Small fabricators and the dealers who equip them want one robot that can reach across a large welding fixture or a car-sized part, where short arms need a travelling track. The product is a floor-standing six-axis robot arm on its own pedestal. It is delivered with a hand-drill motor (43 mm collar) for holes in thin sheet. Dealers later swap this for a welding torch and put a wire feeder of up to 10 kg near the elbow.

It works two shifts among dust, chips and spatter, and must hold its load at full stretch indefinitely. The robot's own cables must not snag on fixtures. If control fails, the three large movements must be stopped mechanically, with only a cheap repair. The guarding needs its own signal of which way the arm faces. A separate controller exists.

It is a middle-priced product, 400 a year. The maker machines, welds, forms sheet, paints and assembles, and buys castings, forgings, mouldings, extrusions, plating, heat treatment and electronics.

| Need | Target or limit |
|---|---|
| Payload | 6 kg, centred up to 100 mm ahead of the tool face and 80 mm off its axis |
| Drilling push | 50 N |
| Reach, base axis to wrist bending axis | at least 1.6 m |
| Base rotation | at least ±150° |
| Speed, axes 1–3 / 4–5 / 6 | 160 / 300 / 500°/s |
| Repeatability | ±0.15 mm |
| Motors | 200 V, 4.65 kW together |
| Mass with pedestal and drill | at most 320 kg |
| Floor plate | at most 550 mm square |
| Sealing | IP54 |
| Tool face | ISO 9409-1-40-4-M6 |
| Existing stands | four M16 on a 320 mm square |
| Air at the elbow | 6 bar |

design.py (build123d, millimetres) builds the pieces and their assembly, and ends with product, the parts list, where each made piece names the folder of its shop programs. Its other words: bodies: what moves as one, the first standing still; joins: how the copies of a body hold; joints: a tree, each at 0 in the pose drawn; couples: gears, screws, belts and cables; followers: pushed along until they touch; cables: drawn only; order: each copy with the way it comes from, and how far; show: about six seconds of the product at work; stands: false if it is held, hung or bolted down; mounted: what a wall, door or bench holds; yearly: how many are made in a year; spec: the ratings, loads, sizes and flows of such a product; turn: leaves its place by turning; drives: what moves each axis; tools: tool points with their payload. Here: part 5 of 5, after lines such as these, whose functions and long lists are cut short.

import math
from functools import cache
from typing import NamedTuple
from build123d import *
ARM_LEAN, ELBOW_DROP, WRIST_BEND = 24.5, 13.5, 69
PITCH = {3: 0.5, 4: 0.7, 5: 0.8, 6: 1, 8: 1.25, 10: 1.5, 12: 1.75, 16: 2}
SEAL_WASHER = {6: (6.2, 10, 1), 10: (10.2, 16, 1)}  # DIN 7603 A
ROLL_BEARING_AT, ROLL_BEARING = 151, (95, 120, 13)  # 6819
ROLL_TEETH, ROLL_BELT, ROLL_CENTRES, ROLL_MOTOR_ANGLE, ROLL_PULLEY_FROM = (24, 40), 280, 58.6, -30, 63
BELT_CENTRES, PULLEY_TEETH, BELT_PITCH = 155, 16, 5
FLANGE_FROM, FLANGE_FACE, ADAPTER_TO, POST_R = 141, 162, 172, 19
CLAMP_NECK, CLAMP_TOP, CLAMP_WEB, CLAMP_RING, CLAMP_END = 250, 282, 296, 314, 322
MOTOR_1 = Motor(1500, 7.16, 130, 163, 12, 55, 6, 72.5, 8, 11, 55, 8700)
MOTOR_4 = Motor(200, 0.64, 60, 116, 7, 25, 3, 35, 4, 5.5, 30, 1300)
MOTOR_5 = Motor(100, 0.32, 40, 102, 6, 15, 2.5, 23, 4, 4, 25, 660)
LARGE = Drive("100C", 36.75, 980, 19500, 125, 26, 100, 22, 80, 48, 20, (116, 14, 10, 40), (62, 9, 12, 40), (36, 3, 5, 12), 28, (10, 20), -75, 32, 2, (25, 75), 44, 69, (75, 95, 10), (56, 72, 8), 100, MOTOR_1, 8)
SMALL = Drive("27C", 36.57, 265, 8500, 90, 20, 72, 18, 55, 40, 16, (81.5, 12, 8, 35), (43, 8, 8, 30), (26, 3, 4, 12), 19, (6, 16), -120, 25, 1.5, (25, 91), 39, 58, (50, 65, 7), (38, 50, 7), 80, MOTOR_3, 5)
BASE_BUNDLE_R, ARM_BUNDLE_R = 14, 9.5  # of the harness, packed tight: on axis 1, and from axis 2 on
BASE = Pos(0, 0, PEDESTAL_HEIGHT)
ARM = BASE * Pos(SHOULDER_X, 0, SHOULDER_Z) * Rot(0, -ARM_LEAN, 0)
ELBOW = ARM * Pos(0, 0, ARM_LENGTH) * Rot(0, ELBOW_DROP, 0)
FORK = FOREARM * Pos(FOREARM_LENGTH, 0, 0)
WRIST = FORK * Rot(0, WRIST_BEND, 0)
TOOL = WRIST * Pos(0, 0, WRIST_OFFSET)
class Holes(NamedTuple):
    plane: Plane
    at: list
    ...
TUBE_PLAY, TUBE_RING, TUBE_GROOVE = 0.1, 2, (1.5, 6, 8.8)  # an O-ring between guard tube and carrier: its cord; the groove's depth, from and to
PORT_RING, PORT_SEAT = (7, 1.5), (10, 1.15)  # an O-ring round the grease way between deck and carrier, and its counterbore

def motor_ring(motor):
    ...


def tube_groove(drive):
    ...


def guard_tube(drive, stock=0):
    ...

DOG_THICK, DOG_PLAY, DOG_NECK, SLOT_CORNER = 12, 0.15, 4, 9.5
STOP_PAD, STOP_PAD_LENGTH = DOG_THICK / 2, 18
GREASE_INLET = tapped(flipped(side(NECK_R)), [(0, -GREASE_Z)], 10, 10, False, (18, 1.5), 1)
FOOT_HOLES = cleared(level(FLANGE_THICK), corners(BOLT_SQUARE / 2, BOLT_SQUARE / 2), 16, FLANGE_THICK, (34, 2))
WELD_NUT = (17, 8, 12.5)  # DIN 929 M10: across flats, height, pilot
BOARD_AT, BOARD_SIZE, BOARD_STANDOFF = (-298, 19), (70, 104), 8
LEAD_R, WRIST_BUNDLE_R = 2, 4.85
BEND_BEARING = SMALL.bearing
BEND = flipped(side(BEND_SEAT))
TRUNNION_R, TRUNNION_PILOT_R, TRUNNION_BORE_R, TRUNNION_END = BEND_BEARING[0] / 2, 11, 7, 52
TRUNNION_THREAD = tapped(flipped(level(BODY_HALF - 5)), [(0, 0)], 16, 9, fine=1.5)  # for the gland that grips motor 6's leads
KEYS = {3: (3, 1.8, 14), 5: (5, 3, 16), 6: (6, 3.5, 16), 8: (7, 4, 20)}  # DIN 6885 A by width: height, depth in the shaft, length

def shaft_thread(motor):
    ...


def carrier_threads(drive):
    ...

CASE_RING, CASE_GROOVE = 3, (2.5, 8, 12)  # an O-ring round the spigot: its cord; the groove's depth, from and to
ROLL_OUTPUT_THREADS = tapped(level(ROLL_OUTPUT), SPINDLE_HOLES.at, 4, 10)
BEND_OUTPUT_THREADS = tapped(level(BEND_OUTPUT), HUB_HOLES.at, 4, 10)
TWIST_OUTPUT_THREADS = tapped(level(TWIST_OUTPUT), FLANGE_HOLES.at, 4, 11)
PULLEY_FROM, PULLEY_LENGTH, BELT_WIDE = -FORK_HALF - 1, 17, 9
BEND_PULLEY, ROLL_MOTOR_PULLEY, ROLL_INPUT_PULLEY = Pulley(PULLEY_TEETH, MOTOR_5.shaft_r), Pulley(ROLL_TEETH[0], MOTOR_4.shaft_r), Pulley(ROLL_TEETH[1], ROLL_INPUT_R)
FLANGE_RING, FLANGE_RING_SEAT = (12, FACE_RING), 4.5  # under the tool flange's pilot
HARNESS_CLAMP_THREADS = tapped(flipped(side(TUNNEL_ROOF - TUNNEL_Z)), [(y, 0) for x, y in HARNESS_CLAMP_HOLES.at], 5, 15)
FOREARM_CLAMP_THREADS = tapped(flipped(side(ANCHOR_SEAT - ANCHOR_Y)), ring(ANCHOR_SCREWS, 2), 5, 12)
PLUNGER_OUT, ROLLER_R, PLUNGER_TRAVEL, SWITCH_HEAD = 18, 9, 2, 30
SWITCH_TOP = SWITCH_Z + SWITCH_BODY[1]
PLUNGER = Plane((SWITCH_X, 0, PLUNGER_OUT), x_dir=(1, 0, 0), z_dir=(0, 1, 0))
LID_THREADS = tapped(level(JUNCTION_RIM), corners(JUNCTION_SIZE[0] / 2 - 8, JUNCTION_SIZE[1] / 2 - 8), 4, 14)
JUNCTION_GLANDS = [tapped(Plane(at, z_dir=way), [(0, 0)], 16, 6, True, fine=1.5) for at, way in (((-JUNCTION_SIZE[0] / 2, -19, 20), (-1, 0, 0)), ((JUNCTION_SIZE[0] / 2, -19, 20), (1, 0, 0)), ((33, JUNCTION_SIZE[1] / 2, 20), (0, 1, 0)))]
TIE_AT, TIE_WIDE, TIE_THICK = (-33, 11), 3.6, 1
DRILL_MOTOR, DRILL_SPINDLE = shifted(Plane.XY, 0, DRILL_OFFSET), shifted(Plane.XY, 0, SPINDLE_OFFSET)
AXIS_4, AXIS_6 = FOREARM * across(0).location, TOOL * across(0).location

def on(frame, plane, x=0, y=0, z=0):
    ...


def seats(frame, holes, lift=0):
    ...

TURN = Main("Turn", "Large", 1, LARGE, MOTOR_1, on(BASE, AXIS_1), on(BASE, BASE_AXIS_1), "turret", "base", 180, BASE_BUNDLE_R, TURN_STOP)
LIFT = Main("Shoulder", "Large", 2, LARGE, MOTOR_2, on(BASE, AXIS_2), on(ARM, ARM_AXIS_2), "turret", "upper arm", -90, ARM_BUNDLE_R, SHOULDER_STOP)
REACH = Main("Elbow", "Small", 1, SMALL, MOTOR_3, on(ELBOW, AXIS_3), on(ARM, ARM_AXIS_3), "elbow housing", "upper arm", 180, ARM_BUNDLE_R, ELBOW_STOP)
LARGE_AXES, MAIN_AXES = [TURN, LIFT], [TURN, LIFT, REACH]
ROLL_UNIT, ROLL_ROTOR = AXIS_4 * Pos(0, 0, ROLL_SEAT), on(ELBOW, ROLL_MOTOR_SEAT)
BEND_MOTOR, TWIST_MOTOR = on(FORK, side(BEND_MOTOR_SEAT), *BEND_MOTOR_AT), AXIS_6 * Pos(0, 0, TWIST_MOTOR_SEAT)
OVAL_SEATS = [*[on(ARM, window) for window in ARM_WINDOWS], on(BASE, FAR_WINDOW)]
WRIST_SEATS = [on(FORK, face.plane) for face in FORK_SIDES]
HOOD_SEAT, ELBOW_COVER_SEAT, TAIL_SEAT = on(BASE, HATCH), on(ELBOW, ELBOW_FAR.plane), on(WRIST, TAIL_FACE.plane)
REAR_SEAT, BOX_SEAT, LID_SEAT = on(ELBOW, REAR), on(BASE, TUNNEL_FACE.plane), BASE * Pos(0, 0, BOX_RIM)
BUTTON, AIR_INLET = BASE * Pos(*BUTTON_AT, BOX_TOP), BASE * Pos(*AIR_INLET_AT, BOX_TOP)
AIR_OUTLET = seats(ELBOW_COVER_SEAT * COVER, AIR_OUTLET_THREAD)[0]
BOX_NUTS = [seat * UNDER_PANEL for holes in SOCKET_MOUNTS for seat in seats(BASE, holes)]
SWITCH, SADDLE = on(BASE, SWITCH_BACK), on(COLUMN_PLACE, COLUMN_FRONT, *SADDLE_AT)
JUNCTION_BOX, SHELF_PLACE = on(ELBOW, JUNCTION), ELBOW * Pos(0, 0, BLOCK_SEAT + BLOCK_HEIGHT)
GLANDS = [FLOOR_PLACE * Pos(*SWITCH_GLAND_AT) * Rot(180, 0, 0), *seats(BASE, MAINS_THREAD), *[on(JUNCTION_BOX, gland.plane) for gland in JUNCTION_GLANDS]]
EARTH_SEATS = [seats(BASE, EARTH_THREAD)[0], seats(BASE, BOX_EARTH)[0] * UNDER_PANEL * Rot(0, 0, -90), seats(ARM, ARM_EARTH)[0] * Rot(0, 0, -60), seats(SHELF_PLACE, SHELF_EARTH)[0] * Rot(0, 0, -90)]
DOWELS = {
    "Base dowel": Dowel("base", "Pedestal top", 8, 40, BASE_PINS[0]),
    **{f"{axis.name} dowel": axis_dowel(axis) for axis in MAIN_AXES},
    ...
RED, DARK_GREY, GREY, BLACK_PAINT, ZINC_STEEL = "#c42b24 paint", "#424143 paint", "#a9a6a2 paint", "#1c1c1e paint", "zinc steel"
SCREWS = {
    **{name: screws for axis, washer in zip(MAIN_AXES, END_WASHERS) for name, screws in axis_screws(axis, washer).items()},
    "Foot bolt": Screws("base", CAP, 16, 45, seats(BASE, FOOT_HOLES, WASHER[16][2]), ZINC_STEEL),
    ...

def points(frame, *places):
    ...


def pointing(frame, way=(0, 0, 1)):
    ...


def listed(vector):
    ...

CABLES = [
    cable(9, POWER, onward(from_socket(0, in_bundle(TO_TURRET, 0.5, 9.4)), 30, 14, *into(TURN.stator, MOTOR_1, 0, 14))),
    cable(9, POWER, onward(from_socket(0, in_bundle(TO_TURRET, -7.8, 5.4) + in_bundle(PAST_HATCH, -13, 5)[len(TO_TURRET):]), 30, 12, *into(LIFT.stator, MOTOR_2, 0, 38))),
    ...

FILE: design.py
# The product


def copies(*names):
    """Copies by name; a set of screws gives all its copies, and a name without a number its first."""
    return [copy for name in names for copy in (several(name, len(SCREWS[name].seats)) if name in SCREWS else [name if name[-1].isdigit() else f"{name}-1"])]


def several(name, last, first=1):
    return [f"{name}-{k}" for k in range(first, last + 1)]


def stop_pads(k):
    return several("Stop pad", 2 * k, 2 * k - 1)


def made(folder, material, finish=None):
    return {"folder": folder, "material": material} | ({"finish": finish} if finish else {})


def bought(name, grams=None, finish=None, material=None, threads=()):
    words = {"bought": name, "grams": grams, "finish": finish, "material": material, "threads": [t for item in threads for t in (item.threads() if isinstance(item, Holes) else [item])]}
    return {word: value for word, value in words.items() if value}


def thread(d, pitch, start, end, male=True):
    return {"male": male, "d": d, "pitch": pitch, "from": [0, 0, start], "to": [0, 0, end]}


def servo(name, motor, threads=()):
    title = f"{name.lower()} AC servo motor 200 V {motor.watts} W with 24 V brake and absolute encoder" + ", keyed shaft and shaft seal" * bool(threads)
    return {f"{name} stator": bought(title, round(0.75 * motor.grams), "black paint", "aluminium"), f"{name} rotor": bought(title, round(0.25 * motor.grams), "steel", "steel", threads)}


def bearing(name, kind, size, grams):
    title = f"{kind}, {' x '.join(map(str, size))}"
    return {f"{name} {half} ring": bought(title, grams / 2, "steel", "bearing steel") for half in ("inner", "outer")}


def lip_seal(size, grams):
    return bought(f"radial shaft seal NBR {' x '.join(map(str, size))}", grams, "black rubber", "rubber NBR")


def o_ring(bore, cord):
    return bought(f"ORING {bore:g}x{cord:g}")


def seal_washer(d):
    return bought(f"sealing washer DIN 7603 A {d} x {SEAL_WASHER[d][1]} x {SEAL_WASHER[d][2]}", round(d * d / 100, 1), "copper", "copper")


def cable_tie(length):
    return bought(f"cable tie {TIE_WIDE} x {length}", length / 200, "black plastic", "PA6") | {"flexible": True}


def pulley(size, grams):
    return bought(f"toothed pulley {size.teeth}-5M-09, bore {2 * size.bore_r:g}", grams, "aluminium", "aluminium", [size.thread])


def belt(length, grams):
    return bought(f"toothed belt HTD {length}-5M-{BELT_WIDE}", grams, "black rubber", "rubber CR")


def circlip(size, grams):
    return bought(f"circlip DIN 471 {size}", grams, "blackened steel", "spring steel") | {"flexible": True}


def lined_clamp(name, bundle_r, grams, threads=()):
    title = f"split cable clamp with rubber liner, for a {2 * bundle_r:g} mm bundle"
    return {name: bought(title, grams, "black plastic", "PA6", threads), f"{name} liner": bought(title, round(grams / 6), "black rubber", NBR)}


def key(width):
    return bought(f"parallel key DIN 6885 A {width} x {KEYS[width][0]} x {KEYS[width][2]}", round(width * KEYS[width][0] * KEYS[width][2] * 0.0073), "steel", "steel C45")


def dowel_piece(pin):
    if pin.shank:
        return bought(f"diamond dowel pin {pin.d} m6 x {pin.length}, lands f7, hardened and ground", round(pin.d * pin.d * pin.length * 0.0049, 1), "steel", "bearing steel")
    return bought(f"ISO2338 {pin.d}x{pin.length}")


def drive_pieces(size, drive, bearing_number, bearing_grams):
    title, folder = f"hollow cycloidal reducer size {drive.size}, {drive.ratio}:1, {drive.rated} N m", size.lower()
    return {f"{size} reducer case": bought(title, round(0.42 * drive.grams), "blackened steel", "steel"),
            f"{size} reducer carrier": bought(title, round(0.52 * drive.grams), "steel", "steel", [carrier_threads(drive)]),
            f"{size} centre shaft": bought(title, round(0.06 * drive.grams), "steel", "steel"),
            f"{size} case O-ring": bought(f"ORING {2 * (drive.pilot_r - CASE_GROOVE[0]):g}x{CASE_RING}"),
            f"{size} motor O-ring": o_ring(*motor_ring(drive.motor)),
            f"{size} tube O-ring": bought(f"ORING {2 * tube_groove(drive)[0]:g}x{TUBE_RING}"),
            f"{size} wheel key": key(drive.key),
            f"{size} wheel": made(f"{folder}_wheel", GEAR_STEEL),
            f"{size} pinion": made(f"{folder}_pinion", GEAR_STEEL),
            f"{size} stop dog": made(f"{folder}_stop_dog", S355, "blackened steel"),
            f"{size} guard tube": made(f"{folder}_guard_tube", C45, "blackened steel"),
            f"{size} edge bush": bought(f"edge bush for a {2 * guard_tube(drive).inside[0][0]} mm bore", round(drive.tube_r / 6), "black plastic", "PA6"),
            f"{size} lip seal": lip_seal(drive.seal, drive.seal[1] // 3),
            **bearing(size, f"ball bearing {bearing_number}", drive.bearing, bearing_grams)}


A356, ALLOY, SHEET_ALLOY, S235, DC01, C45, GEAR_STEEL, NBR = "aluminium A356", "aluminium 6061-T6", "aluminium 5052-H32", "mild steel S235", "steel DC01", "steel C45", "case-hardening steel 16MnCr5", "rubber NBR"
S355 = "structural steel S355"
ROLL_UNIT_NAME = "strain wave unit size 25, 50:1, sealed, with hollow input shaft and crossed-roller bearing"
BEND_UNIT, TWIST_UNIT_NAME = "strain wave unit size 17, 120:1, with input shaft and crossed-roller bearing", "strain wave unit size 20, 50:1, with input cover, keyed 8 mm bore and crossed-roller bearing"
DRILL, ZONE_SWITCH, ENCLOSURE = "drill motor 230 V 500 W, double insulated, with 43 mm collar, chuck and 6 mm bit", "limit switch 24 V with roller plunger", "ABS junction box 142 x 114 x 54 with terminal block"

PIECES = {
    "Pedestal foot": made("pedestal_foot", S235, GREY),
    "Pedestal column": made("pedestal_column", S235, GREY),
    "Pedestal top": made("pedestal_top", S235, GREY),
    "Pedestal angle": made("pedestal_angle", S235, DARK_GREY),
    "Base": made("base", "cast iron", DARK_GREY),
    "Connector box": made("connector_box", DC01, BLACK_PAINT),
    "Box lid": made("box_lid", DC01, BLACK_PAINT),
    "Box floor": made("box_floor", DC01, BLACK_PAINT),
    "Box rim": made("box_rim", DC01, BLACK_PAINT),
    "Box gasket": made("box_gasket", NBR, "black rubber"),
    "Lid gasket": made("lid_gasket", NBR, "black rubber"),
    "Battery board": made("battery_board", "FR4"),
    "Switch plate": made("switch_plate", S235, DARK_GREY),
    "Cam ring": made("cam_ring", S235, DARK_GREY),
    "Turret": made("turret", "ductile iron", DARK_GREY),
    "Turret cover": made("turret_cover", A356, DARK_GREY),
    "Turret gasket": made("turret_gasket", NBR, "black rubber"),
    "Far cover": made("oval_cover", SHEET_ALLOY, DARK_GREY),
    "Arm cover": made("oval_cover", SHEET_ALLOY, RED),
    "Oval gasket": made("oval_gasket", NBR, "black rubber"),
    "End washer": made("end_washer", C45, "blackened steel"),
    "Cable bracket": made("cable_bracket", DC01, ZINC_STEEL),
    "Upper arm": made("upper_arm", A356, RED),
    "Clamp strip": made("clamp_strip", S235, RED),
    "Elbow housing": made("elbow_housing", A356, RED),
    "Elbow cover": made("elbow_cover", A356, RED),
    "Elbow gasket": made("elbow_gasket", NBR, "black rubber"),
    "Rear cover": made("rear_cover", SHEET_ALLOY, RED),
    "Rear gasket": made("rear_gasket", NBR, "black rubber"),
    "Junction plate": made("junction_plate", S235, RED),
    "Shelf": made("shelf", S235, RED),
    "Shelf block": made("shelf_block", ALLOY),
    "Roll motor bracket": made("roll_motor_bracket", DC01, ZINC_STEEL),
    "Plug rail": made("plug_rail", DC01, ZINC_STEEL),
    "Spindle": made("spindle", C45, RED),
    "Roll guard tube": made("roll_guard_tube", ALLOY),
    "Forearm tube": made("forearm_tube", A356, RED),
    "Fork": made("fork", A356, RED),
    "Bend motor plate": made("bend_motor_plate", S235, ZINC_STEEL),
    "Trunnion": made("trunnion", C45, "blackened steel"),
    "Wrist cover": made("wrist_cover", SHEET_ALLOY, RED),
    "Wrist gasket": made("wrist_gasket", NBR, "black rubber"),
    "Wrist body": made("wrist_body", A356, RED),
    "Tail cap": made("tail_cap", ALLOY, RED),
    "Twist motor plate": made("twist_motor_plate", ALLOY),
    "Tool flange": made("tool_flange", C45),
    "Adapter": made("adapter", ALLOY, GREY),
    "Post": made("post", ALLOY, GREY),
    "Drill clamp": made("drill_clamp", ALLOY, GREY),
    **drive_pieces("Large", LARGE, 6815, 150),
    **drive_pieces("Small", SMALL, 6810, 52),
    **{name: piece for axis in MAIN_AXES for name, piece in servo(axis.name, axis.motor, [shaft_thread(axis.motor)]).items()},
    **servo("Roll", MOTOR_4),
    **servo("Bend", MOTOR_5),
    **servo("Twist", MOTOR_5, [shaft_thread(MOTOR_5)]),
    **bearing("Roll", "ball bearing 6819-2RS", ROLL_BEARING, 300),
    **bearing("Bend", "ball bearing 6810-2RS", BEND_BEARING, 52),
    "Motor key": key(MOTOR_1.key),
    "Twist key": key(MOTOR_5.key),
    "Twist plate O-ring": o_ring(*motor_ring(MOTOR_5)),
    "Flange O-ring": o_ring(*FLANGE_RING),
    "Roll unit case": bought(ROLL_UNIT_NAME, 1000, "blackened steel", "steel"),
    "Roll unit input": bought(ROLL_UNIT_NAME, 350, "steel", "steel"),
    "Roll unit output": bought(ROLL_UNIT_NAME, 750, "steel", "steel", [ROLL_OUTPUT_THREADS]),
    "Bend unit case": bought(BEND_UNIT, 400, "blackened steel", "steel"),
    "Bend unit input": bought(BEND_UNIT, 80, "steel", "steel"),
    "Bend unit output": bought(BEND_UNIT, 200, "steel", "steel", [BEND_OUTPUT_THREADS]),
    "Twist unit case": bought(TWIST_UNIT_NAME, 560, "blackened steel", "steel"),
    "Twist unit input": bought(TWIST_UNIT_NAME, 110, "steel", "steel"),
    "Twist unit output": bought(TWIST_UNIT_NAME, 310, "steel", "steel", [TWIST_OUTPUT_THREADS]),
    "Roll motor pulley": pulley(ROLL_MOTOR_PULLEY, 38),
    "Roll input pulley": pulley(ROLL_INPUT_PULLEY, 75),
    "Roll belt": belt(ROLL_BELT, 10),
    "Pulley": pulley(BEND_PULLEY, 16),
    "Belt": belt(2 * BELT_CENTRES + PULLEY_TEETH * BELT_PITCH, 14),
    **{name: dowel_piece(pin) for name, pin in DOWELS.items()},
    "Diamond pin": bought("diamond dowel pin 8 m6 x 40, hardened and ground", 13, "steel", "bearing steel"),
    "Stop pad": bought(f"polyurethane half-round profile {DOG_THICK} x {STOP_PAD:g}, 95 Shore A, {STOP_PAD_LENGTH} long", 1.2, "yellow plastic", "TPU"),
    "Foot washer": bought("ISO7089 M16"),
    **{f"{axis.name} carrier washer": bought(f"ISO7089 M{axis.drive.output_bolts[2]}") for axis in MAIN_AXES},  # the hard grade, 300 HV
    "Vent washer": seal_washer(6),
    "Drain washer": seal_washer(10),
    "Bracket washer": bought("ISO7089 M6"),
    "Port O-ring": bought(f"ORING {PORT_RING[0]}x{PORT_RING[1]}"),
    "Roll circlip": circlip("95 x 3", 49),
    "Circlip": circlip("50 x 2", 10),
    "Weld nut": bought("weld nut DIN 929 M10", 11, "steel", S235, [thread(10, PITCH[10], -1, WELD_NUT[1], False)]),
    "Box nut": bought("ISO4032 M4"),
    "Earth nut": bought("ISO4032 M5"),
    "Earth lock washer": bought("serrated lock washer DIN 6798 A M5", 0.3, ZINC_STEEL, "spring steel"),
    "Earth lug": bought("crimp ring lug for M5, angled 90 degrees", 2, "steel", "copper"),
    "Panel nut": bought("ISO4035 M16x1.5"),
    "Air inlet nut": bought("ISO4035 M10x1"),
    "Gland": bought("GLAND M16", finish="light grey plastic"),
    "Grease nipple": bought("grease nipple DIN 71412 A M6", 3, ZINC_STEEL, "steel", [thread(6, PITCH[6], 0, -5.5)]),
    "Base nipple": bought("grease nipple DIN 71412 A M10 x 1", 7, ZINC_STEEL, "steel", [thread(10, GREASE_INLET.pitch, 0, -5.5)]),
    "Eyebolt": bought("eyebolt DIN 580 M12", 180, ZINC_STEEL, "steel", [thread(12, PITCH[12], 0, -20.5)]),
    "Buffer": bought("polyurethane stop buffer 54 x 30 with steel insert", 95, "black plastic", "TPU"),
    "Standoff": bought(f"STANDOFF M3x{BOARD_STANDOFF}"),
    "Motor connector": bought("round connector, shell 32, 250 V, mixed insert of 42 poles (6 x 46 A and 6 x 23 A for 2.5 mm2, 6 x 13 A, 24 x 7.5 A), keyed, IP65 with flange seal, socket with plug", 420, "#9c9c94 paint", "aluminium"),
    "Signal connector": bought("rectangular connector, 50 poles, keyed, IP65 with flange seal, socket with plug", 380, "#b4b4ae paint", "aluminium"),
    "Wrist connector": bought("rectangular connector, 26 poles, 250 V 5 A, keyed, socket with plug and cable grip", 45, "black plastic", "PA6"),
    "Power plug pair": bought("inline connector M12, M-coded, 5 poles and earth, 630 V 8 A, socket with plug", 35, "black plastic", "PA6"),
    "Encoder plug pair": bought("inline connector M12, A-coded, 8 poles, screened, socket with plug", 35, "black plastic", "PA6"),
    "Trunnion gland": bought("cable gland M16 x 1.5 with insert for two 4 mm leads", 8, "light grey plastic", "PA6", [thread(16, TRUNNION_THREAD.pitch, 0, -8)]),
    "Trunnion bush": bought(f"edge bush for a {2 * TRUNNION_BORE_R} mm bore", 1, "black plastic", "PA6"),
    "Release button": bought("rotary selector switch 24 V, off and 1 to 6, break before make, 16 mm, IP65, with round knob", 25, "white plastic", "PA6", [thread(16, 1.5, 0, -14)]),
    "Air inlet": bought("bulkhead elbow M10 x 1 with quick coupling, for 6 mm hose", 140, "brass", "brass", [thread(10, 1, 0, -9)]),
    "Air outlet": bought("bulkhead fitting M10 x 1, for 6 mm hose", 22, "brass", "brass", [thread(10, 1, 0, -9)]),
    "Zone switch": bought(ZONE_SWITCH, 380, "#8d8678 paint", "zinc"),
    "Switch plunger": bought(ZONE_SWITCH, 45, "steel", "steel"),
    **lined_clamp("Harness clamp", BASE_BUNDLE_R, 45, [HARNESS_CLAMP_THREADS]),
    **lined_clamp("Arm clamp", ARM_BUNDLE_R, 35),
    **lined_clamp("Forearm clamp", WRIST_BUNDLE_R, 18, [FOREARM_CLAMP_THREADS]),
    "Cable saddle": bought("saddle for 18 mm conduit", 12, "#cfc8a4 plastic", "PA6"),
    "Junction box": bought(ENCLOSURE, 190, "#d2d0d2 plastic", "ABS", [LID_THREADS, *JUNCTION_GLANDS]),
    "Junction lid": bought(ENCLOSURE, 60, "#d2d0d2 plastic", "ABS"),
    "Cable tie": cable_tie(450),
    **{name: cable_tie(200) for name in ("Turn bundle tie", "Shoulder bundle tie", "Elbow bundle tie", "Roll bundle tie", "Plug tie", "Lead tie")},
    "Drill housing": bought(DRILL, 950, "#e2601c plastic", "PA6-GF30"),
    "Drill gear head": bought(DRILL, 380, "aluminium", "aluminium"),
    "Drill chuck": bought(DRILL, 300, "blackened steel", "steel"),
    **{name: bought(f"{screw.standard} M{screw.d}x{screw.length}", finish=screw.finish) for name, screw in SCREWS.items()},
}

INLINE_PAIRS = [*several("Power plug pair", 2), *several("Encoder plug pair", 2)]

# What moves as one; the screws go with the body that each set names
MEMBERS = {
    "base": ["Base"],
    "turret": ["Turret", "Cam ring", "Buffer", *several("Eyebolt", 2), "Turret gasket", "Turret cover", "Oval gasket-3", "Far cover", "Gland-2", "Grease nipple-1"],
    "upper arm": ["Upper arm", *[copy for name in ("Clamp strip", "Arm clamp", "Arm clamp liner", "Oval gasket", "Arm cover") for copy in several(name, 2)]],
    "elbow housing": ["Elbow housing", "Elbow gasket", "Elbow cover", "Rear gasket", "Rear cover", "Air outlet", "Junction plate", "Junction box", "Junction lid", *several("Gland", 5, 3), *several("Cable tie", 2), *several("Shelf block", 2), "Shelf",
                      "Grease nipple-2", "Drain washer", "Roll motor bracket", *several("Bracket washer", 2), "Roll stator", "Roll belt", "Roll unit case", "Roll outer ring",
                      "Plug rail", *INLINE_PAIRS, *several("Plug tie", 2), "Roll bundle tie"],
    "forearm": ["Roll unit output", "Spindle", "Roll guard tube", "Roll inner ring", "Roll circlip", "Forearm tube", "Forearm clamp", "Forearm clamp liner", "Fork", "Wrist connector", "Bend motor plate", "Bend stator", "Lead tie", "Belt", "Bend unit case", "Bend outer ring",
                *several("Wrist gasket", 2), *several("Wrist cover", 2)],
    "wrist": ["Wrist body", "Bend unit output", "Bend inner ring", "Trunnion", "Circlip", "Tail cap", "Twist motor plate", *several("Twist plate O-ring", 2), "Twist stator", "Twist unit case", "Trunnion gland", "Trunnion bush"],
    "tool": ["Twist unit output", "Flange O-ring", "Tool flange", "Adapter", "Post", "Drill clamp", "Drill housing", "Drill gear head"],
    "chuck": ["Drill chuck"],
    "plunger": ["Switch plunger"],
    "roll input": ["Roll unit input", "Roll input pulley"],
    "roll rotor": ["Roll rotor", "Roll motor pulley"],
    "bend input": ["Bend unit input", "Pulley-2"],
    "bend rotor": ["Bend rotor", "Pulley-1"],
    "twist rotor": ["Twist rotor", "Twist key", "Twist unit input"],
}
for k, body in enumerate(("base", "base", "upper arm", "elbow housing"), 1):
    MEMBERS[body] += [f"Earth lock washer-{k}", f"Earth lug-{k}"]
for name, pin in DOWELS.items():
    MEMBERS[pin.body] += [name]
for k, axis in enumerate(MAIN_AXES, 1):
    MEMBERS[axis.housing] += [*axis.shared("reducer case", "case O-ring", "outer ring", "lip seal", "motor O-ring", "stop dog"), f"{axis.name} stator", *stop_pads(k), f"Cable bracket-{k}", f"{axis.name} bundle tie"]
    MEMBERS[axis.vented] += [f"Vent washer-{k}"]
    MEMBERS[axis.driven] += [*axis.shared("reducer carrier", "guard tube", "tube O-ring", "edge bush"), f"Port O-ring-{k}", *several(f"{axis.name} carrier washer", axis.drive.output_bolts[1])]
    MEMBERS[f"{axis.name.lower()} input"] = axis.shared("centre shaft", "wheel key", "wheel", "inner ring")
    MEMBERS[f"{axis.name.lower()} rotor"] = [f"{axis.name} rotor", f"Motor key-{k}", *axis.shared("pinion"), f"End washer-{k}"]


def hinge(name, still, moves, frame, way=(0, 0, 1), span=None):
    return {"name": name, "type": "hinge", "on": still, "moves": moves, "at": listed(frame.position), "axis": listed(pointing(frame, way))} | ({"range": span} if span else {})


def couple(follows, driver, ratio, *between, **words):
    return {"follows": follows, "drive": driver, "between": copies(*between)} | ({"ratio": ratio} if ratio else {}) | words


def rating(joint, rated, peak, speed):
    return {"joint": joint, "by": copies(f"{joint.title()} stator", f"{joint.title()} rotor"), "rated": rated, "peak": peak, "speed": speed, "brake": True}


def put(frame, way, travel, *names):
    return {"put": [name if name[0] == "@" else copy for name in names for copy in copies(name)], "from": listed(pointing(frame, way)), "travel": travel}


def start(*names):
    return {"put": copies(*names)}


def screw_in(name):
    """One step for the screws of a set that point the same way."""
    ways = {}
    for copy, seat in zip(copies(name), SCREWS[name].seats):
        ways.setdefault(tuple(listed(pointing(seat))), []).append(copy)
    return [{"put": group, "from": list(way), "travel": SCREWS[name].length + 10} for way, group in ways.items()]

def screw_in_aside(name, frame):
    """Screws that come in from the side, under something that hangs over them."""
    return [sideways(copy, seat, frame, SCREWS[name].length + 8) for copy, seat in zip(copies(name), SCREWS[name].seats)]


def sideways(copy, seat, frame, lift):
    x, y, z = (frame.inverse() * seat).position
    return {"put": [copy], "path": [listed(pointing(seat) * lift), listed(pointing(frame, (x, y, 0)) * 2)]}


def group(name, *steps):
    return {"group": name, "steps": list(steps)}


UP, DOWN, OUT, NEAR, FAR, BACK = (0, 0, 1), (0, 0, -1), (1, 0, 0), (0, -1, 0), (0, 1, 0), (-1, 0, 0)


def bench_groups(axis, k):
    """A reducer with its wheel, a guard tube with O-ring and bush, a motor with its pinion, and a stop dog with its pads."""
    name = axis.name
    return [group(f"{name} reducer", start(*axis.shared("reducer case", "reducer carrier", "centre shaft")), {"put": axis.shared("case O-ring"), "in_place": "opened"},
                  put(axis.case, OUT, 150, *axis.shared("wheel key")), put(axis.case, UP, 60, *axis.shared("wheel")), put(axis.case, UP, 30, *axis.shared("inner ring", "outer ring"))),
            group(f"{name} tube", start(*axis.shared("guard tube")), {"put": axis.shared("tube O-ring"), "in_place": "opened"}, put(axis.carrier, DOWN, 20, *axis.shared("edge bush"))),
            group(f"{name} motor", start(f"{name} stator", f"{name} rotor"), put(axis.rotor, OUT, 100, f"Motor key-{k}"),
                  put(axis.rotor, UP, 60, *axis.shared("pinion")), put(axis.rotor, UP, 10, f"End washer-{k}"), *screw_in(f"{name} pinion screw")),
            group(f"{name} stop", start(*axis.shared("stop dog")), *[put(axis.dog, way, 20, pad) for way, pad in zip((BACK, OUT), stop_pads(k))])]


def vent(axis, k):
    return [put(axis.vent, UP, 300, f"Vent washer-{k}"), *screw_in(f"{axis.name} vent plug")]


def fit_drive(axis, k):
    port = vent(axis, k) if axis is TURN else [put(axis.case, UP, 300, f"Grease nipple-{k - 1}")]
    return [put(axis.case, DOWN, 120, *axis.shared("lip seal")), *port, put(axis.case, UP, 300, f"Cable bracket-{k}"), *screw_in(f"{axis.name} bracket screw"),
            put(axis.case, DOWN, 120, f"@{axis.name} reducer"), *screw_in(f"{axis.name} case screw"),
            put(axis.case, UP, 300, *axis.shared("motor O-ring")), put(axis.case, UP, 380, f"@{axis.name} motor"), *screw_in(f"{axis.name} motor screw")]


def ready_deck(axis, k):
    return [put(axis.carrier, UP, 60, f"{axis.name} dowel", f"Port O-ring-{k}")]


def close_joint(axis):
    return [put(axis.carrier, DOWN, 200, *several(f"{axis.name} carrier washer", axis.drive.output_bolts[1])), *screw_in(f"{axis.name} carrier screw"),
            put(axis.carrier, DOWN, 300, f"@{axis.name} tube"), *screw_in(f"{axis.name} tube screw")]


def fit_dog(axis):
    """A dog goes in from outside, on the finished robot; that of axis 1 is lowered inside the cam ring."""
    way_in = {"path": [listed(pointing(axis.dog) * 18), listed(pointing(axis.case) * 120)]} if axis is TURN else {"from": listed(pointing(axis.dog)), "travel": 80}
    return [{"put": [f"@{axis.name} stop"]} | way_in, *screw_in(f"{axis.name} dog screw")]


def tie(*names):
    return {"put": copies(*names), "in_place": "tied"}


def earth_lug(k):
    return [put(EARTH_SEATS[k - 1], UP, 20, f"{name}-{k}") for name in ("Earth lock washer", "Earth lug")]


def cover(seat, gasket, lid):
    return [put(seat, UP, 40, gasket), put(seat, UP, 60, lid)]


ORDER = [
    *[step for k, axis in enumerate(MAIN_AXES, 1) for step in bench_groups(axis, k)],
    group("turret", start("Turret"), *fit_drive(TURN, 1), *fit_drive(LIFT, 2), put(GLANDS[1], UP, 40, "Gland-2"), put(BASE, DOWN, 150, "Cam ring"), *screw_in("Cam screw")),
    group("connector box", start("Box floor"), put(BASE, UP, 20, "Connector box"), put(BASE, UP, 20, "Box rim"),
          put(BASE, BACK, 40, "Motor connector", "Signal connector"), *screw_in("Socket screw"), put(BASE, OUT, 130, *several("Box nut", len(BOX_NUTS))), *screw_in("Box earth screw"), *earth_lug(2), put(BASE, OUT, 130, "Earth nut"),
          put(BASE, DOWN, 30, "Gland-1"), put(BASE, UP, 100, "Panel nut-2"), put(BASE, DOWN, 30, *several("Standoff", 4)),
          {"put": copies("Battery board"), "path": [listed(pointing(BASE) * 2), listed(pointing(BASE, OUT) * 130)]}, *screw_in("Board screw")),
    group("foot", start("Base"), *earth_lug(1), *screw_in("Earth screw"), put(BASE, FAR, 30, "Base nipple"), *ready_deck(TURN, 1), put(BASE, UP, 100, "@turret"), *close_joint(TURN),
          # The finished harness hangs from the box's sockets; it is fed up through axis 1, plugs first, while the base is open from below
          put(BASE, BACK, 80, "Harness clamp", "Harness clamp liner"), *screw_in("Harness clamp screw"), put(BASE, BACK, 20, "Box gasket"), put(BASE, BACK, 60, "@connector box"), *screw_in("Box screw"), tie("Turn bundle tie")),
    group("box lid", start("Box lid"), put(BASE, UP, 40, "Release button", "Air inlet"), put(BASE, DOWN, 40, "Panel nut-1", "Air inlet nut")),
    group("upper arm", start("Upper arm"), *screw_in("Arm plug"), *earth_lug(3), *screw_in("Arm earth screw"), *ready_deck(LIFT, 2), *vent(LIFT, 2), *ready_deck(REACH, 3), *vent(REACH, 3)),
    group("roll unit", start("Roll unit case", "Roll unit input", "Roll unit output"), put(AXIS_4, DOWN, 30, "Roll input pulley"), *screw_in("Roll input pulley screw")),
    group("spindle", start("Spindle"), put(AXIS_4, UP, 100, "Roll guard tube"), put(AXIS_4, DOWN, 20, "Spindle dowel"), put(AXIS_4, UP, 20, "Collar dowel"),
          put(AXIS_4, DOWN, 120, "Roll inner ring", "Roll outer ring"), put(AXIS_4, DOWN, 100, "Roll circlip")),
    group("roll motor", start("Roll stator", "Roll rotor"), put(ROLL_ROTOR, UP, 70, "Roll motor bracket"), *screw_in("Roll motor screw"), put(ROLL_ROTOR, UP, 30, "Roll motor pulley"), *screw_in("Roll motor pulley screw")),
    group("elbow", start("Elbow housing"), *fit_drive(REACH, 3), put(ELBOW, NEAR, 30, "Drain washer"), *screw_in("Drain plug"), *screw_in("Blanking screw"), put(ELBOW, FAR, 120, "Plug rail"), *screw_in("Rail screw"),
          put(AXIS_4, UP, 120, "@roll unit"), *screw_in("Roll case screw"), put(AXIS_4, UP, 130, "@spindle"), *screw_in("Spindle screw"),
          put(ELBOW, FAR, 120, "@roll motor"), {"put": copies("Roll belt"), "in_place": "wound"}, put(ELBOW, FAR, 120, *several("Bracket washer", 2)), *screw_in("Bracket screw")),
    group("twist plate", start("Twist motor plate"), put(AXIS_6, DOWN, 10, "Twist plate O-ring-1"), put(AXIS_6, UP, 10, "Twist plate O-ring-2")),
    group("twist motor", start("Twist stator", "Twist rotor"), put(AXIS_6, OUT, 40, "Twist key"), put(AXIS_6, UP, 40, "@twist plate"), *screw_in("Twist motor screw")),
    group("tool flange", start("Tool flange"), put(AXIS_6, DOWN, 20, "Output dowel")),
    group("wrist body", start("Wrist body"), put(AXIS_6, UP, 140, "@twist motor"), *screw_in("Twist plate screw"), put(AXIS_6, UP, 40, "Twist unit case", "Twist unit input", "Twist unit output"), *screw_in("Twist case screw"),
          *screw_in("Wave generator screw"), put(AXIS_6, UP, 20, "Flange O-ring"), put(AXIS_6, UP, 20, "@tool flange"), *screw_in("Flange screw")),
    group("bend motor", start("Bend stator", "Bend rotor"), put(BEND_MOTOR, UP, 40, "Bend motor plate"), *screw_in("Bend motor screw"), put(BEND_MOTOR, UP, 30, "Pulley-1"), *screw_in("Motor pulley screw")),
    group("bend unit", start("Bend unit case", "Bend unit input", "Bend unit output"), put(FORK, NEAR, 30, "Pulley-2"), *screw_in("Input pulley screw")),
    group("trunnion", start("Trunnion"), put(FORK, FAR, 20, "Bend inner ring", "Bend outer ring"), put(FORK, FAR, 10, "Circlip"), put(FORK, FAR, 20, "Trunnion bush"), put(FORK, NEAR, 20, "Trunnion gland")),
    group("wrist", start("Fork"), put(FORK, OUT, 160, "@wrist body"), put(FORK, NEAR, 60, "Hub dowel"), put(FORK, NEAR, 60, "@bend unit"), *screw_in("Bend case screw"), *screw_in("Hub screw"),
          put(FORK, FAR, 80, "@trunnion"), *screw_in("Trunnion screw"), put(FORK, NEAR, 130, "@bend motor"), {"put": copies("Belt"), "in_place": "wound"}, *screw_in("Bend plate screw"),
          # The wrist is wired on the bench: from its connector to motor 5, and through the trunnion to motor 6, whose plugs are reached from the tail
          tie("Lead tie"), put(FORK, BACK, 30, "Fork dowel", "Wrist connector"), *screw_in("Wrist connector screw"), put(TAIL_SEAT, UP, 20, "Tail cap"), *screw_in("Tail screw")),
    group("elbow cover", start("Elbow cover"), put(AIR_OUTLET, UP, 30, "Air outlet")),
    group("junction box", start("Junction box"), *[put(gland, UP, 20, f"Gland-{k}") for k, gland in enumerate(GLANDS[2:], 3)]),
    group("adapter", start("Adapter"), put(AXIS_6, UP, 20, "Post dowel"), put(AXIS_6, DOWN, 20, "Flange dowel")),
    group("drill", start("Drill housing", "Drill gear head", "Drill chuck"), put(AXIS_6, UP, 130, "Drill clamp"), *screw_in("Pinch screw")),
    group("column", start("Pedestal column"), put(BASE, FAR, 20, "Weld nut")),
    start("Pedestal foot"), put(BASE, UP, 20, "@column"), put(BASE, UP, 20, "Pedestal top"), put(BASE, UP, 40, "Base dowel", "Diamond pin"), put(BASE, NEAR, 80, "Pedestal angle", "Cable saddle"), *screw_in("Angle screw"), *screw_in("Saddle screw"),
    put(BASE, UP, 50, "@foot"), *[sideways(f"Foot washer-{k}", seat, BASE, 10) for k, seat in enumerate(seats(BASE, FOOT_HOLES), 1)], *screw_in_aside("Foot bolt", BASE),
    put(BASE, NEAR, 60, "Switch plate"), *screw_in("Switch plate screw"), put(BASE, NEAR, 60, "Zone switch", "Switch plunger"), *screw_in("Switch screw"),
    put(BASE, NEAR, 60, "Buffer"), *screw_in("Buffer screw"),
    # The harness follows each link through its guard tube, and is tied and clamped on both sides of each joint
    put(ARM, NEAR, 100, "@upper arm"), *close_joint(LIFT), put(ARM, FAR, 100, "@elbow"), *close_joint(REACH), tie("Shoulder bundle tie", "Elbow bundle tie"),
    *[put(ARM, NEAR, 80, f"Arm clamp-{k}", f"Arm clamp liner-{k}") for k in (1, 2)], *screw_in("Guide screw"), put(ARM, NEAR, 50, *several("Clamp strip", 2)), *screw_in("Strip screw"),
    put(AXIS_4, UP, 30, "Forearm tube"), *screw_in_aside("Collar screw", AXIS_4),
    # The forearm's leads go in from the front, their small plugs first, and are plugged on the rail; the wrist is plugged in while it is held clear
    put(AXIS_4, UP, 220, "Forearm clamp", "Forearm clamp liner"), *screw_in("Forearm clamp screw"),
    *[{"put": [pair], "path": [listed(pointing(ELBOW) * 20), listed(pointing(ELBOW, FAR) * 120)]} for pair in INLINE_PAIRS], tie(*several("Plug tie", 2), "Roll bundle tie"),
    put(AXIS_4, UP, 60, "@wrist"), *screw_in_aside("Fork screw", AXIS_4),
    # The battery leads are plugged in through the box's open top; then dogs and covers go on
    *cover(LID_SEAT, "Lid gasket", "@box lid"), *screw_in("Box lid screw"),
    *[step for axis in MAIN_AXES for step in fit_dog(axis)],
    *cover(HOOD_SEAT, "Turret gasket", "Turret cover"), *screw_in("Turret cover screw"), put(BASE, UP, 40, *several("Eyebolt", 2)),
    *cover(OVAL_SEATS[2], "Oval gasket-3", "Far cover"), *screw_in("Far cover screw"),
    *[step for k in (1, 2) for step in cover(OVAL_SEATS[k - 1], f"Oval gasket-{k}", f"Arm cover-{k}")], *screw_in("Arm cover screw"),
    *cover(ELBOW_COVER_SEAT, "Elbow gasket", "@elbow cover"), *screw_in("Elbow cover screw"), *cover(REAR_SEAT, "Rear gasket", "Rear cover"), *screw_in("Rear cover screw"),
    *[step for k in (1, 2) for step in cover(WRIST_SEATS[k - 1], f"Wrist gasket-{k}", f"Wrist cover-{k}")], *screw_in("Wrist cover screw"),
    put(ELBOW, UP, 40, *several("Shelf block", 2)), put(ELBOW, UP, 40, "Shelf"), *screw_in("Shelf screw"), *earth_lug(4), *screw_in("Shelf earth screw"), put(ELBOW, UP, 240, "Junction plate"), *screw_in("Leg screw"),
    put(JUNCTION_BOX, UP, 240, "@junction box"), *screw_in("Junction screw"), put(JUNCTION_BOX, UP, 180, "Junction lid"), *screw_in("Junction lid screw"), tie(*several("Cable tie", 2)),
    put(AXIS_6, UP, 30, "@adapter"), *screw_in("Adapter screw"), put(AXIS_6, UP, 30, "Post"), *screw_in("Post screw"), put(AXIS_6, UP, 280, "@drill"), *screw_in("Cross screw"),
]

product = {
    "name": "Six-axis industrial robot arm",
    "yearly": 400,
    "pieces": PIECES,
    "bodies": {body: copies(*names, *[name for name, screw in SCREWS.items() if screw.body == body]) for body, names in MEMBERS.items()},
    "joins": [[*copies(a, b), how] for a, b, how in [
        ("Pedestal column", "Pedestal foot", "weld"), ("Pedestal top", "Pedestal column", "weld"), ("Weld nut", "Pedestal column", "weld"), ("Box floor", "Connector box", "weld"), ("Box rim", "Connector box", "weld"),
        *[(name, pin.host, "press") for name, pin in DOWELS.items()], ("Diamond pin", "Pedestal top", "press"), ("Roll guard tube", "Spindle", "press"), *[(standoff, "Box floor", "press") for standoff in several("Standoff", 4)],
        *[join for k, axis in enumerate(MAIN_AXES, 1) for join in [
            (*axis.shared("lip seal"), axis.housing.capitalize(), "press"), (*axis.shared("edge bush", "guard tube"), "press"), (f"{axis.name} bundle tie", f"Cable bracket-{k}", "tie"),
            *[(pad, *axis.shared("stop dog"), "glue") for pad in stop_pads(k)]]],
        *[(name, "Junction lid", "tie") for name in several("Cable tie", 2)], ("Lead tie", "Bend stator", "tie"), ("Trunnion bush", "Trunnion", "press"),
        *[(name, held, "tie") for name in several("Plug tie", 2) for held in ("Plug rail", *INLINE_PAIRS)], ("Roll bundle tie", "Plug rail", "tie"),
        ("Drill clamp", "Drill gear head", "clamp")]],
    # The forearm would meet the turret at 82 degrees down, so the elbow's 236 degrees end at 75, which leaves its stop the room to work
    # With the drill on, the program keeps bend and twist from where it would meet the fork, and the shoulder from the pedestal
    "joints": [
        hinge("turn", "base", "turret", BASE, UP, [-165, 165]),
        hinge("shoulder", "turret", "upper arm", ARM, FAR, [ARM_LEAN - 90, ARM_LEAN + 150]),
        hinge("elbow", "upper arm", "elbow housing", ELBOW, FAR, [-161 - ELBOW_DROP, 75 - ELBOW_DROP]),
        hinge("roll", "elbow housing", "forearm", AXIS_4, UP, [-180, 180]),
        hinge("bend", "forearm", "wrist", WRIST, FAR, [-100 - WRIST_BEND, 160 - WRIST_BEND]),
        hinge("twist", "wrist", "tool", AXIS_6, UP, [-360, 360]),
        hinge("chuck", "tool", "chuck", on(AXIS_6, DRILL_SPINDLE, 0, 0, CLAMP_RING)),
        *[hinge(name, axis.housing, name, frame) for axis in MAIN_AXES for name, frame in ((f"{axis.name.lower()} input", axis.case), (f"{axis.name.lower()} rotor", axis.pinion))],
        hinge("roll input", "elbow housing", "roll input", ROLL_UNIT),
        hinge("roll rotor", "elbow housing", "roll rotor", ROLL_ROTOR),
        hinge("bend input", "forearm", "bend input", on(FORK, BEND)),
        hinge("bend rotor", "forearm", "bend rotor", BEND_MOTOR, DOWN),
        hinge("twist rotor", "wrist", "twist rotor", TWIST_MOTOR),
        {"name": "plunger", "type": "slide", "on": "base", "moves": "plunger", "at": listed(on(SWITCH, PLUNGER, 0, 0, SWITCH_TOP).position), "axis": UP, "range": [0, PLUNGER_TRAVEL]},
    ],
    "couples": [
        # At axes 1 and 3 the reducer's case turns, so that the centre shaft runs against the joint
        *[couple(f"{axis.name.lower()} input", axis.name.lower(), way * axis.drive.ratio, *axis.shared("centre shaft", "reducer carrier"), unit=True) for axis, way in zip(MAIN_AXES, (-1, 1, -1))],
        *[couple(f"{axis.name.lower()} rotor", f"{axis.name.lower()} input", -axis.drive.teeth[1] / axis.drive.teeth[0], *axis.shared("pinion", "wheel")) for axis in MAIN_AXES],
        couple("roll input", "roll", -50, "Roll unit input", "Roll unit output", unit=True),
        couple("roll rotor", "roll input", None, "Roll motor pulley", "Roll input pulley", belt="Roll belt-1"),
        couple("bend input", "bend", -120, "Bend unit input", "Bend unit output", unit=True),
        couple("bend rotor", "bend input", None, "Pulley-1", "Pulley-2", belt="Belt-1"),
        couple("twist rotor", "twist", -50, "Twist unit input", "Twist unit output", unit=True),
    ],
    "followers": [{"joint": "plunger", "between": copies("Switch plunger", "Cam ring"), "toward": 1}],
    # Each is the lower of what the reducer bears and what motor and gearing give, at 80% through cycloidal units and 70% through strain wave units
    "drives": [rating("turn", 630, 1890, 160), rating("shoulder", 840, 2450, 160), rating("elbow", 255, 660, 160), rating("roll", 36, 98, 300), rating("bend", 26.5, 70, 300), rating("twist", 11, 33, 500),
               {"joint": "chuck", "by": copies("Drill housing", "Drill chuck"), "rated": 1.5, "peak": 4, "speed": 16800}],
    "tools": [{"on": "Tool flange-1", "at": listed(points(TOOL, (FLANGE_FACE, 0, 0))[0]), "payload_kg": 6}],
    # The controller stands in its own cabinet, and holds amplifiers, brake outputs and the stop circuit. Its rails, at the two connectors:
    # 200 V three-phase from six amplifiers, which trip on overload, peak 28, 40, 13, 5, 3 and 3 A: the orange cables, one core and one contact a phase: 2.5 mm2 on 46 A contacts to motors 1 and 2, 1.5 on 23 A to motor 3, 0.5 to motor 4 and 0.25 to the wrist on 7.5 A
    # Inside the arm the cores have thin-wall ETFE insulation, 2.6, 2.1, 1.3 and 1.05 mm across, and lie in a thin sleeve; the castings screen them
    # 24 V 3 A from six brake outputs: a pair in each orange cable; the stop circuit drops amplifiers and brakes
    # Rescue: the knob on the box chooses one axis, by a 24 V input for each. That brake alone opens, and only while the rescue key is turned and the pendant's enabling switch is held, outside the arm's sweep
    # Earth: a core to each motor's frame, which earths the link that it is screwed to; the yellow leads to base, connector box and upper arm; the grey one to the shelf
    # 5 V 1.2 A for six absolute encoders, with their serial pairs: the green cables
    # 3.6 V 0.3 mA from the battery board keeps their counts, with the outside cables on or off: a red pair from each of its six outlets runs on in the sleeve of one green cable
    # 24 V 10 mA safety input: the zone switch, by the black cable
    # 230 V 2.5 A from a fused tool contactor behind a 30 mA residual-current device: the beige cable to the junction box, and on to the drill, which is double insulated
    # Motor connector: 6 x 46 A for the phases of motors 1 and 2; 6 x 23 A for those of motor 3 and the earths of motors 1 and 2 and the base; 6 x 13 A for the tool's three cores and the earths of motor 3, box and upper arm;
    # 24 x 7.5 A for the phases and earths of motors 4 to 6 and for six brakes. Signal connector: 30 for encoders and their screens, 7 for the knob and 2 for the switch, 39 of 50
    # Each of motors 5 and 6 takes 6 poles for phases, brake and earth, and 7 for encoder, battery and screen: at the plugs in the elbow, and at the wrist's connector
    "cables": CABLES,
    "order": ORDER,
    "show": [
        {"move": {"turn": -50, "shoulder": 40, "elbow": -10, "bend": -20}, "seconds": 1.2},
        {"move": {"shoulder": 52, "elbow": -8, "bend": -34, "chuck": 1080}, "seconds": 0.8},
        {"move": {"shoulder": 40, "elbow": -10, "bend": -20, "chuck": 2160}, "seconds": 0.6},
        {"move": {"turn": 45, "shoulder": 20, "elbow": 10, "roll": 90, "bend": 10, "twist": -90}, "seconds": 1.4},
        {"move": {"turn": 54, "chuck": 3240}, "seconds": 0.7},
        {"move": {"turn": 45, "chuck": 4320}, "seconds": 0.5},
        {"move": {"turn": 0, "shoulder": 0, "elbow": 0, "roll": 0, "bend": 0, "twist": 0}, "seconds": 1.2},
    ],
    "stands": False,
    "mounted": ["Pedestal foot-1"],
    "spec": {"grams": 280000, "volts": 200, "watts": 4650, "mates": [["Tool flange-1", "PCD 40"]],
             "flows": [{"of": "air", "bar": 6, "in": listed(points(AIR_INLET, (-48, 0, 13))[0]), "out": listed(points(AIR_OUTLET, (0, 0, 10))[0]), "bore": 4}]},
}
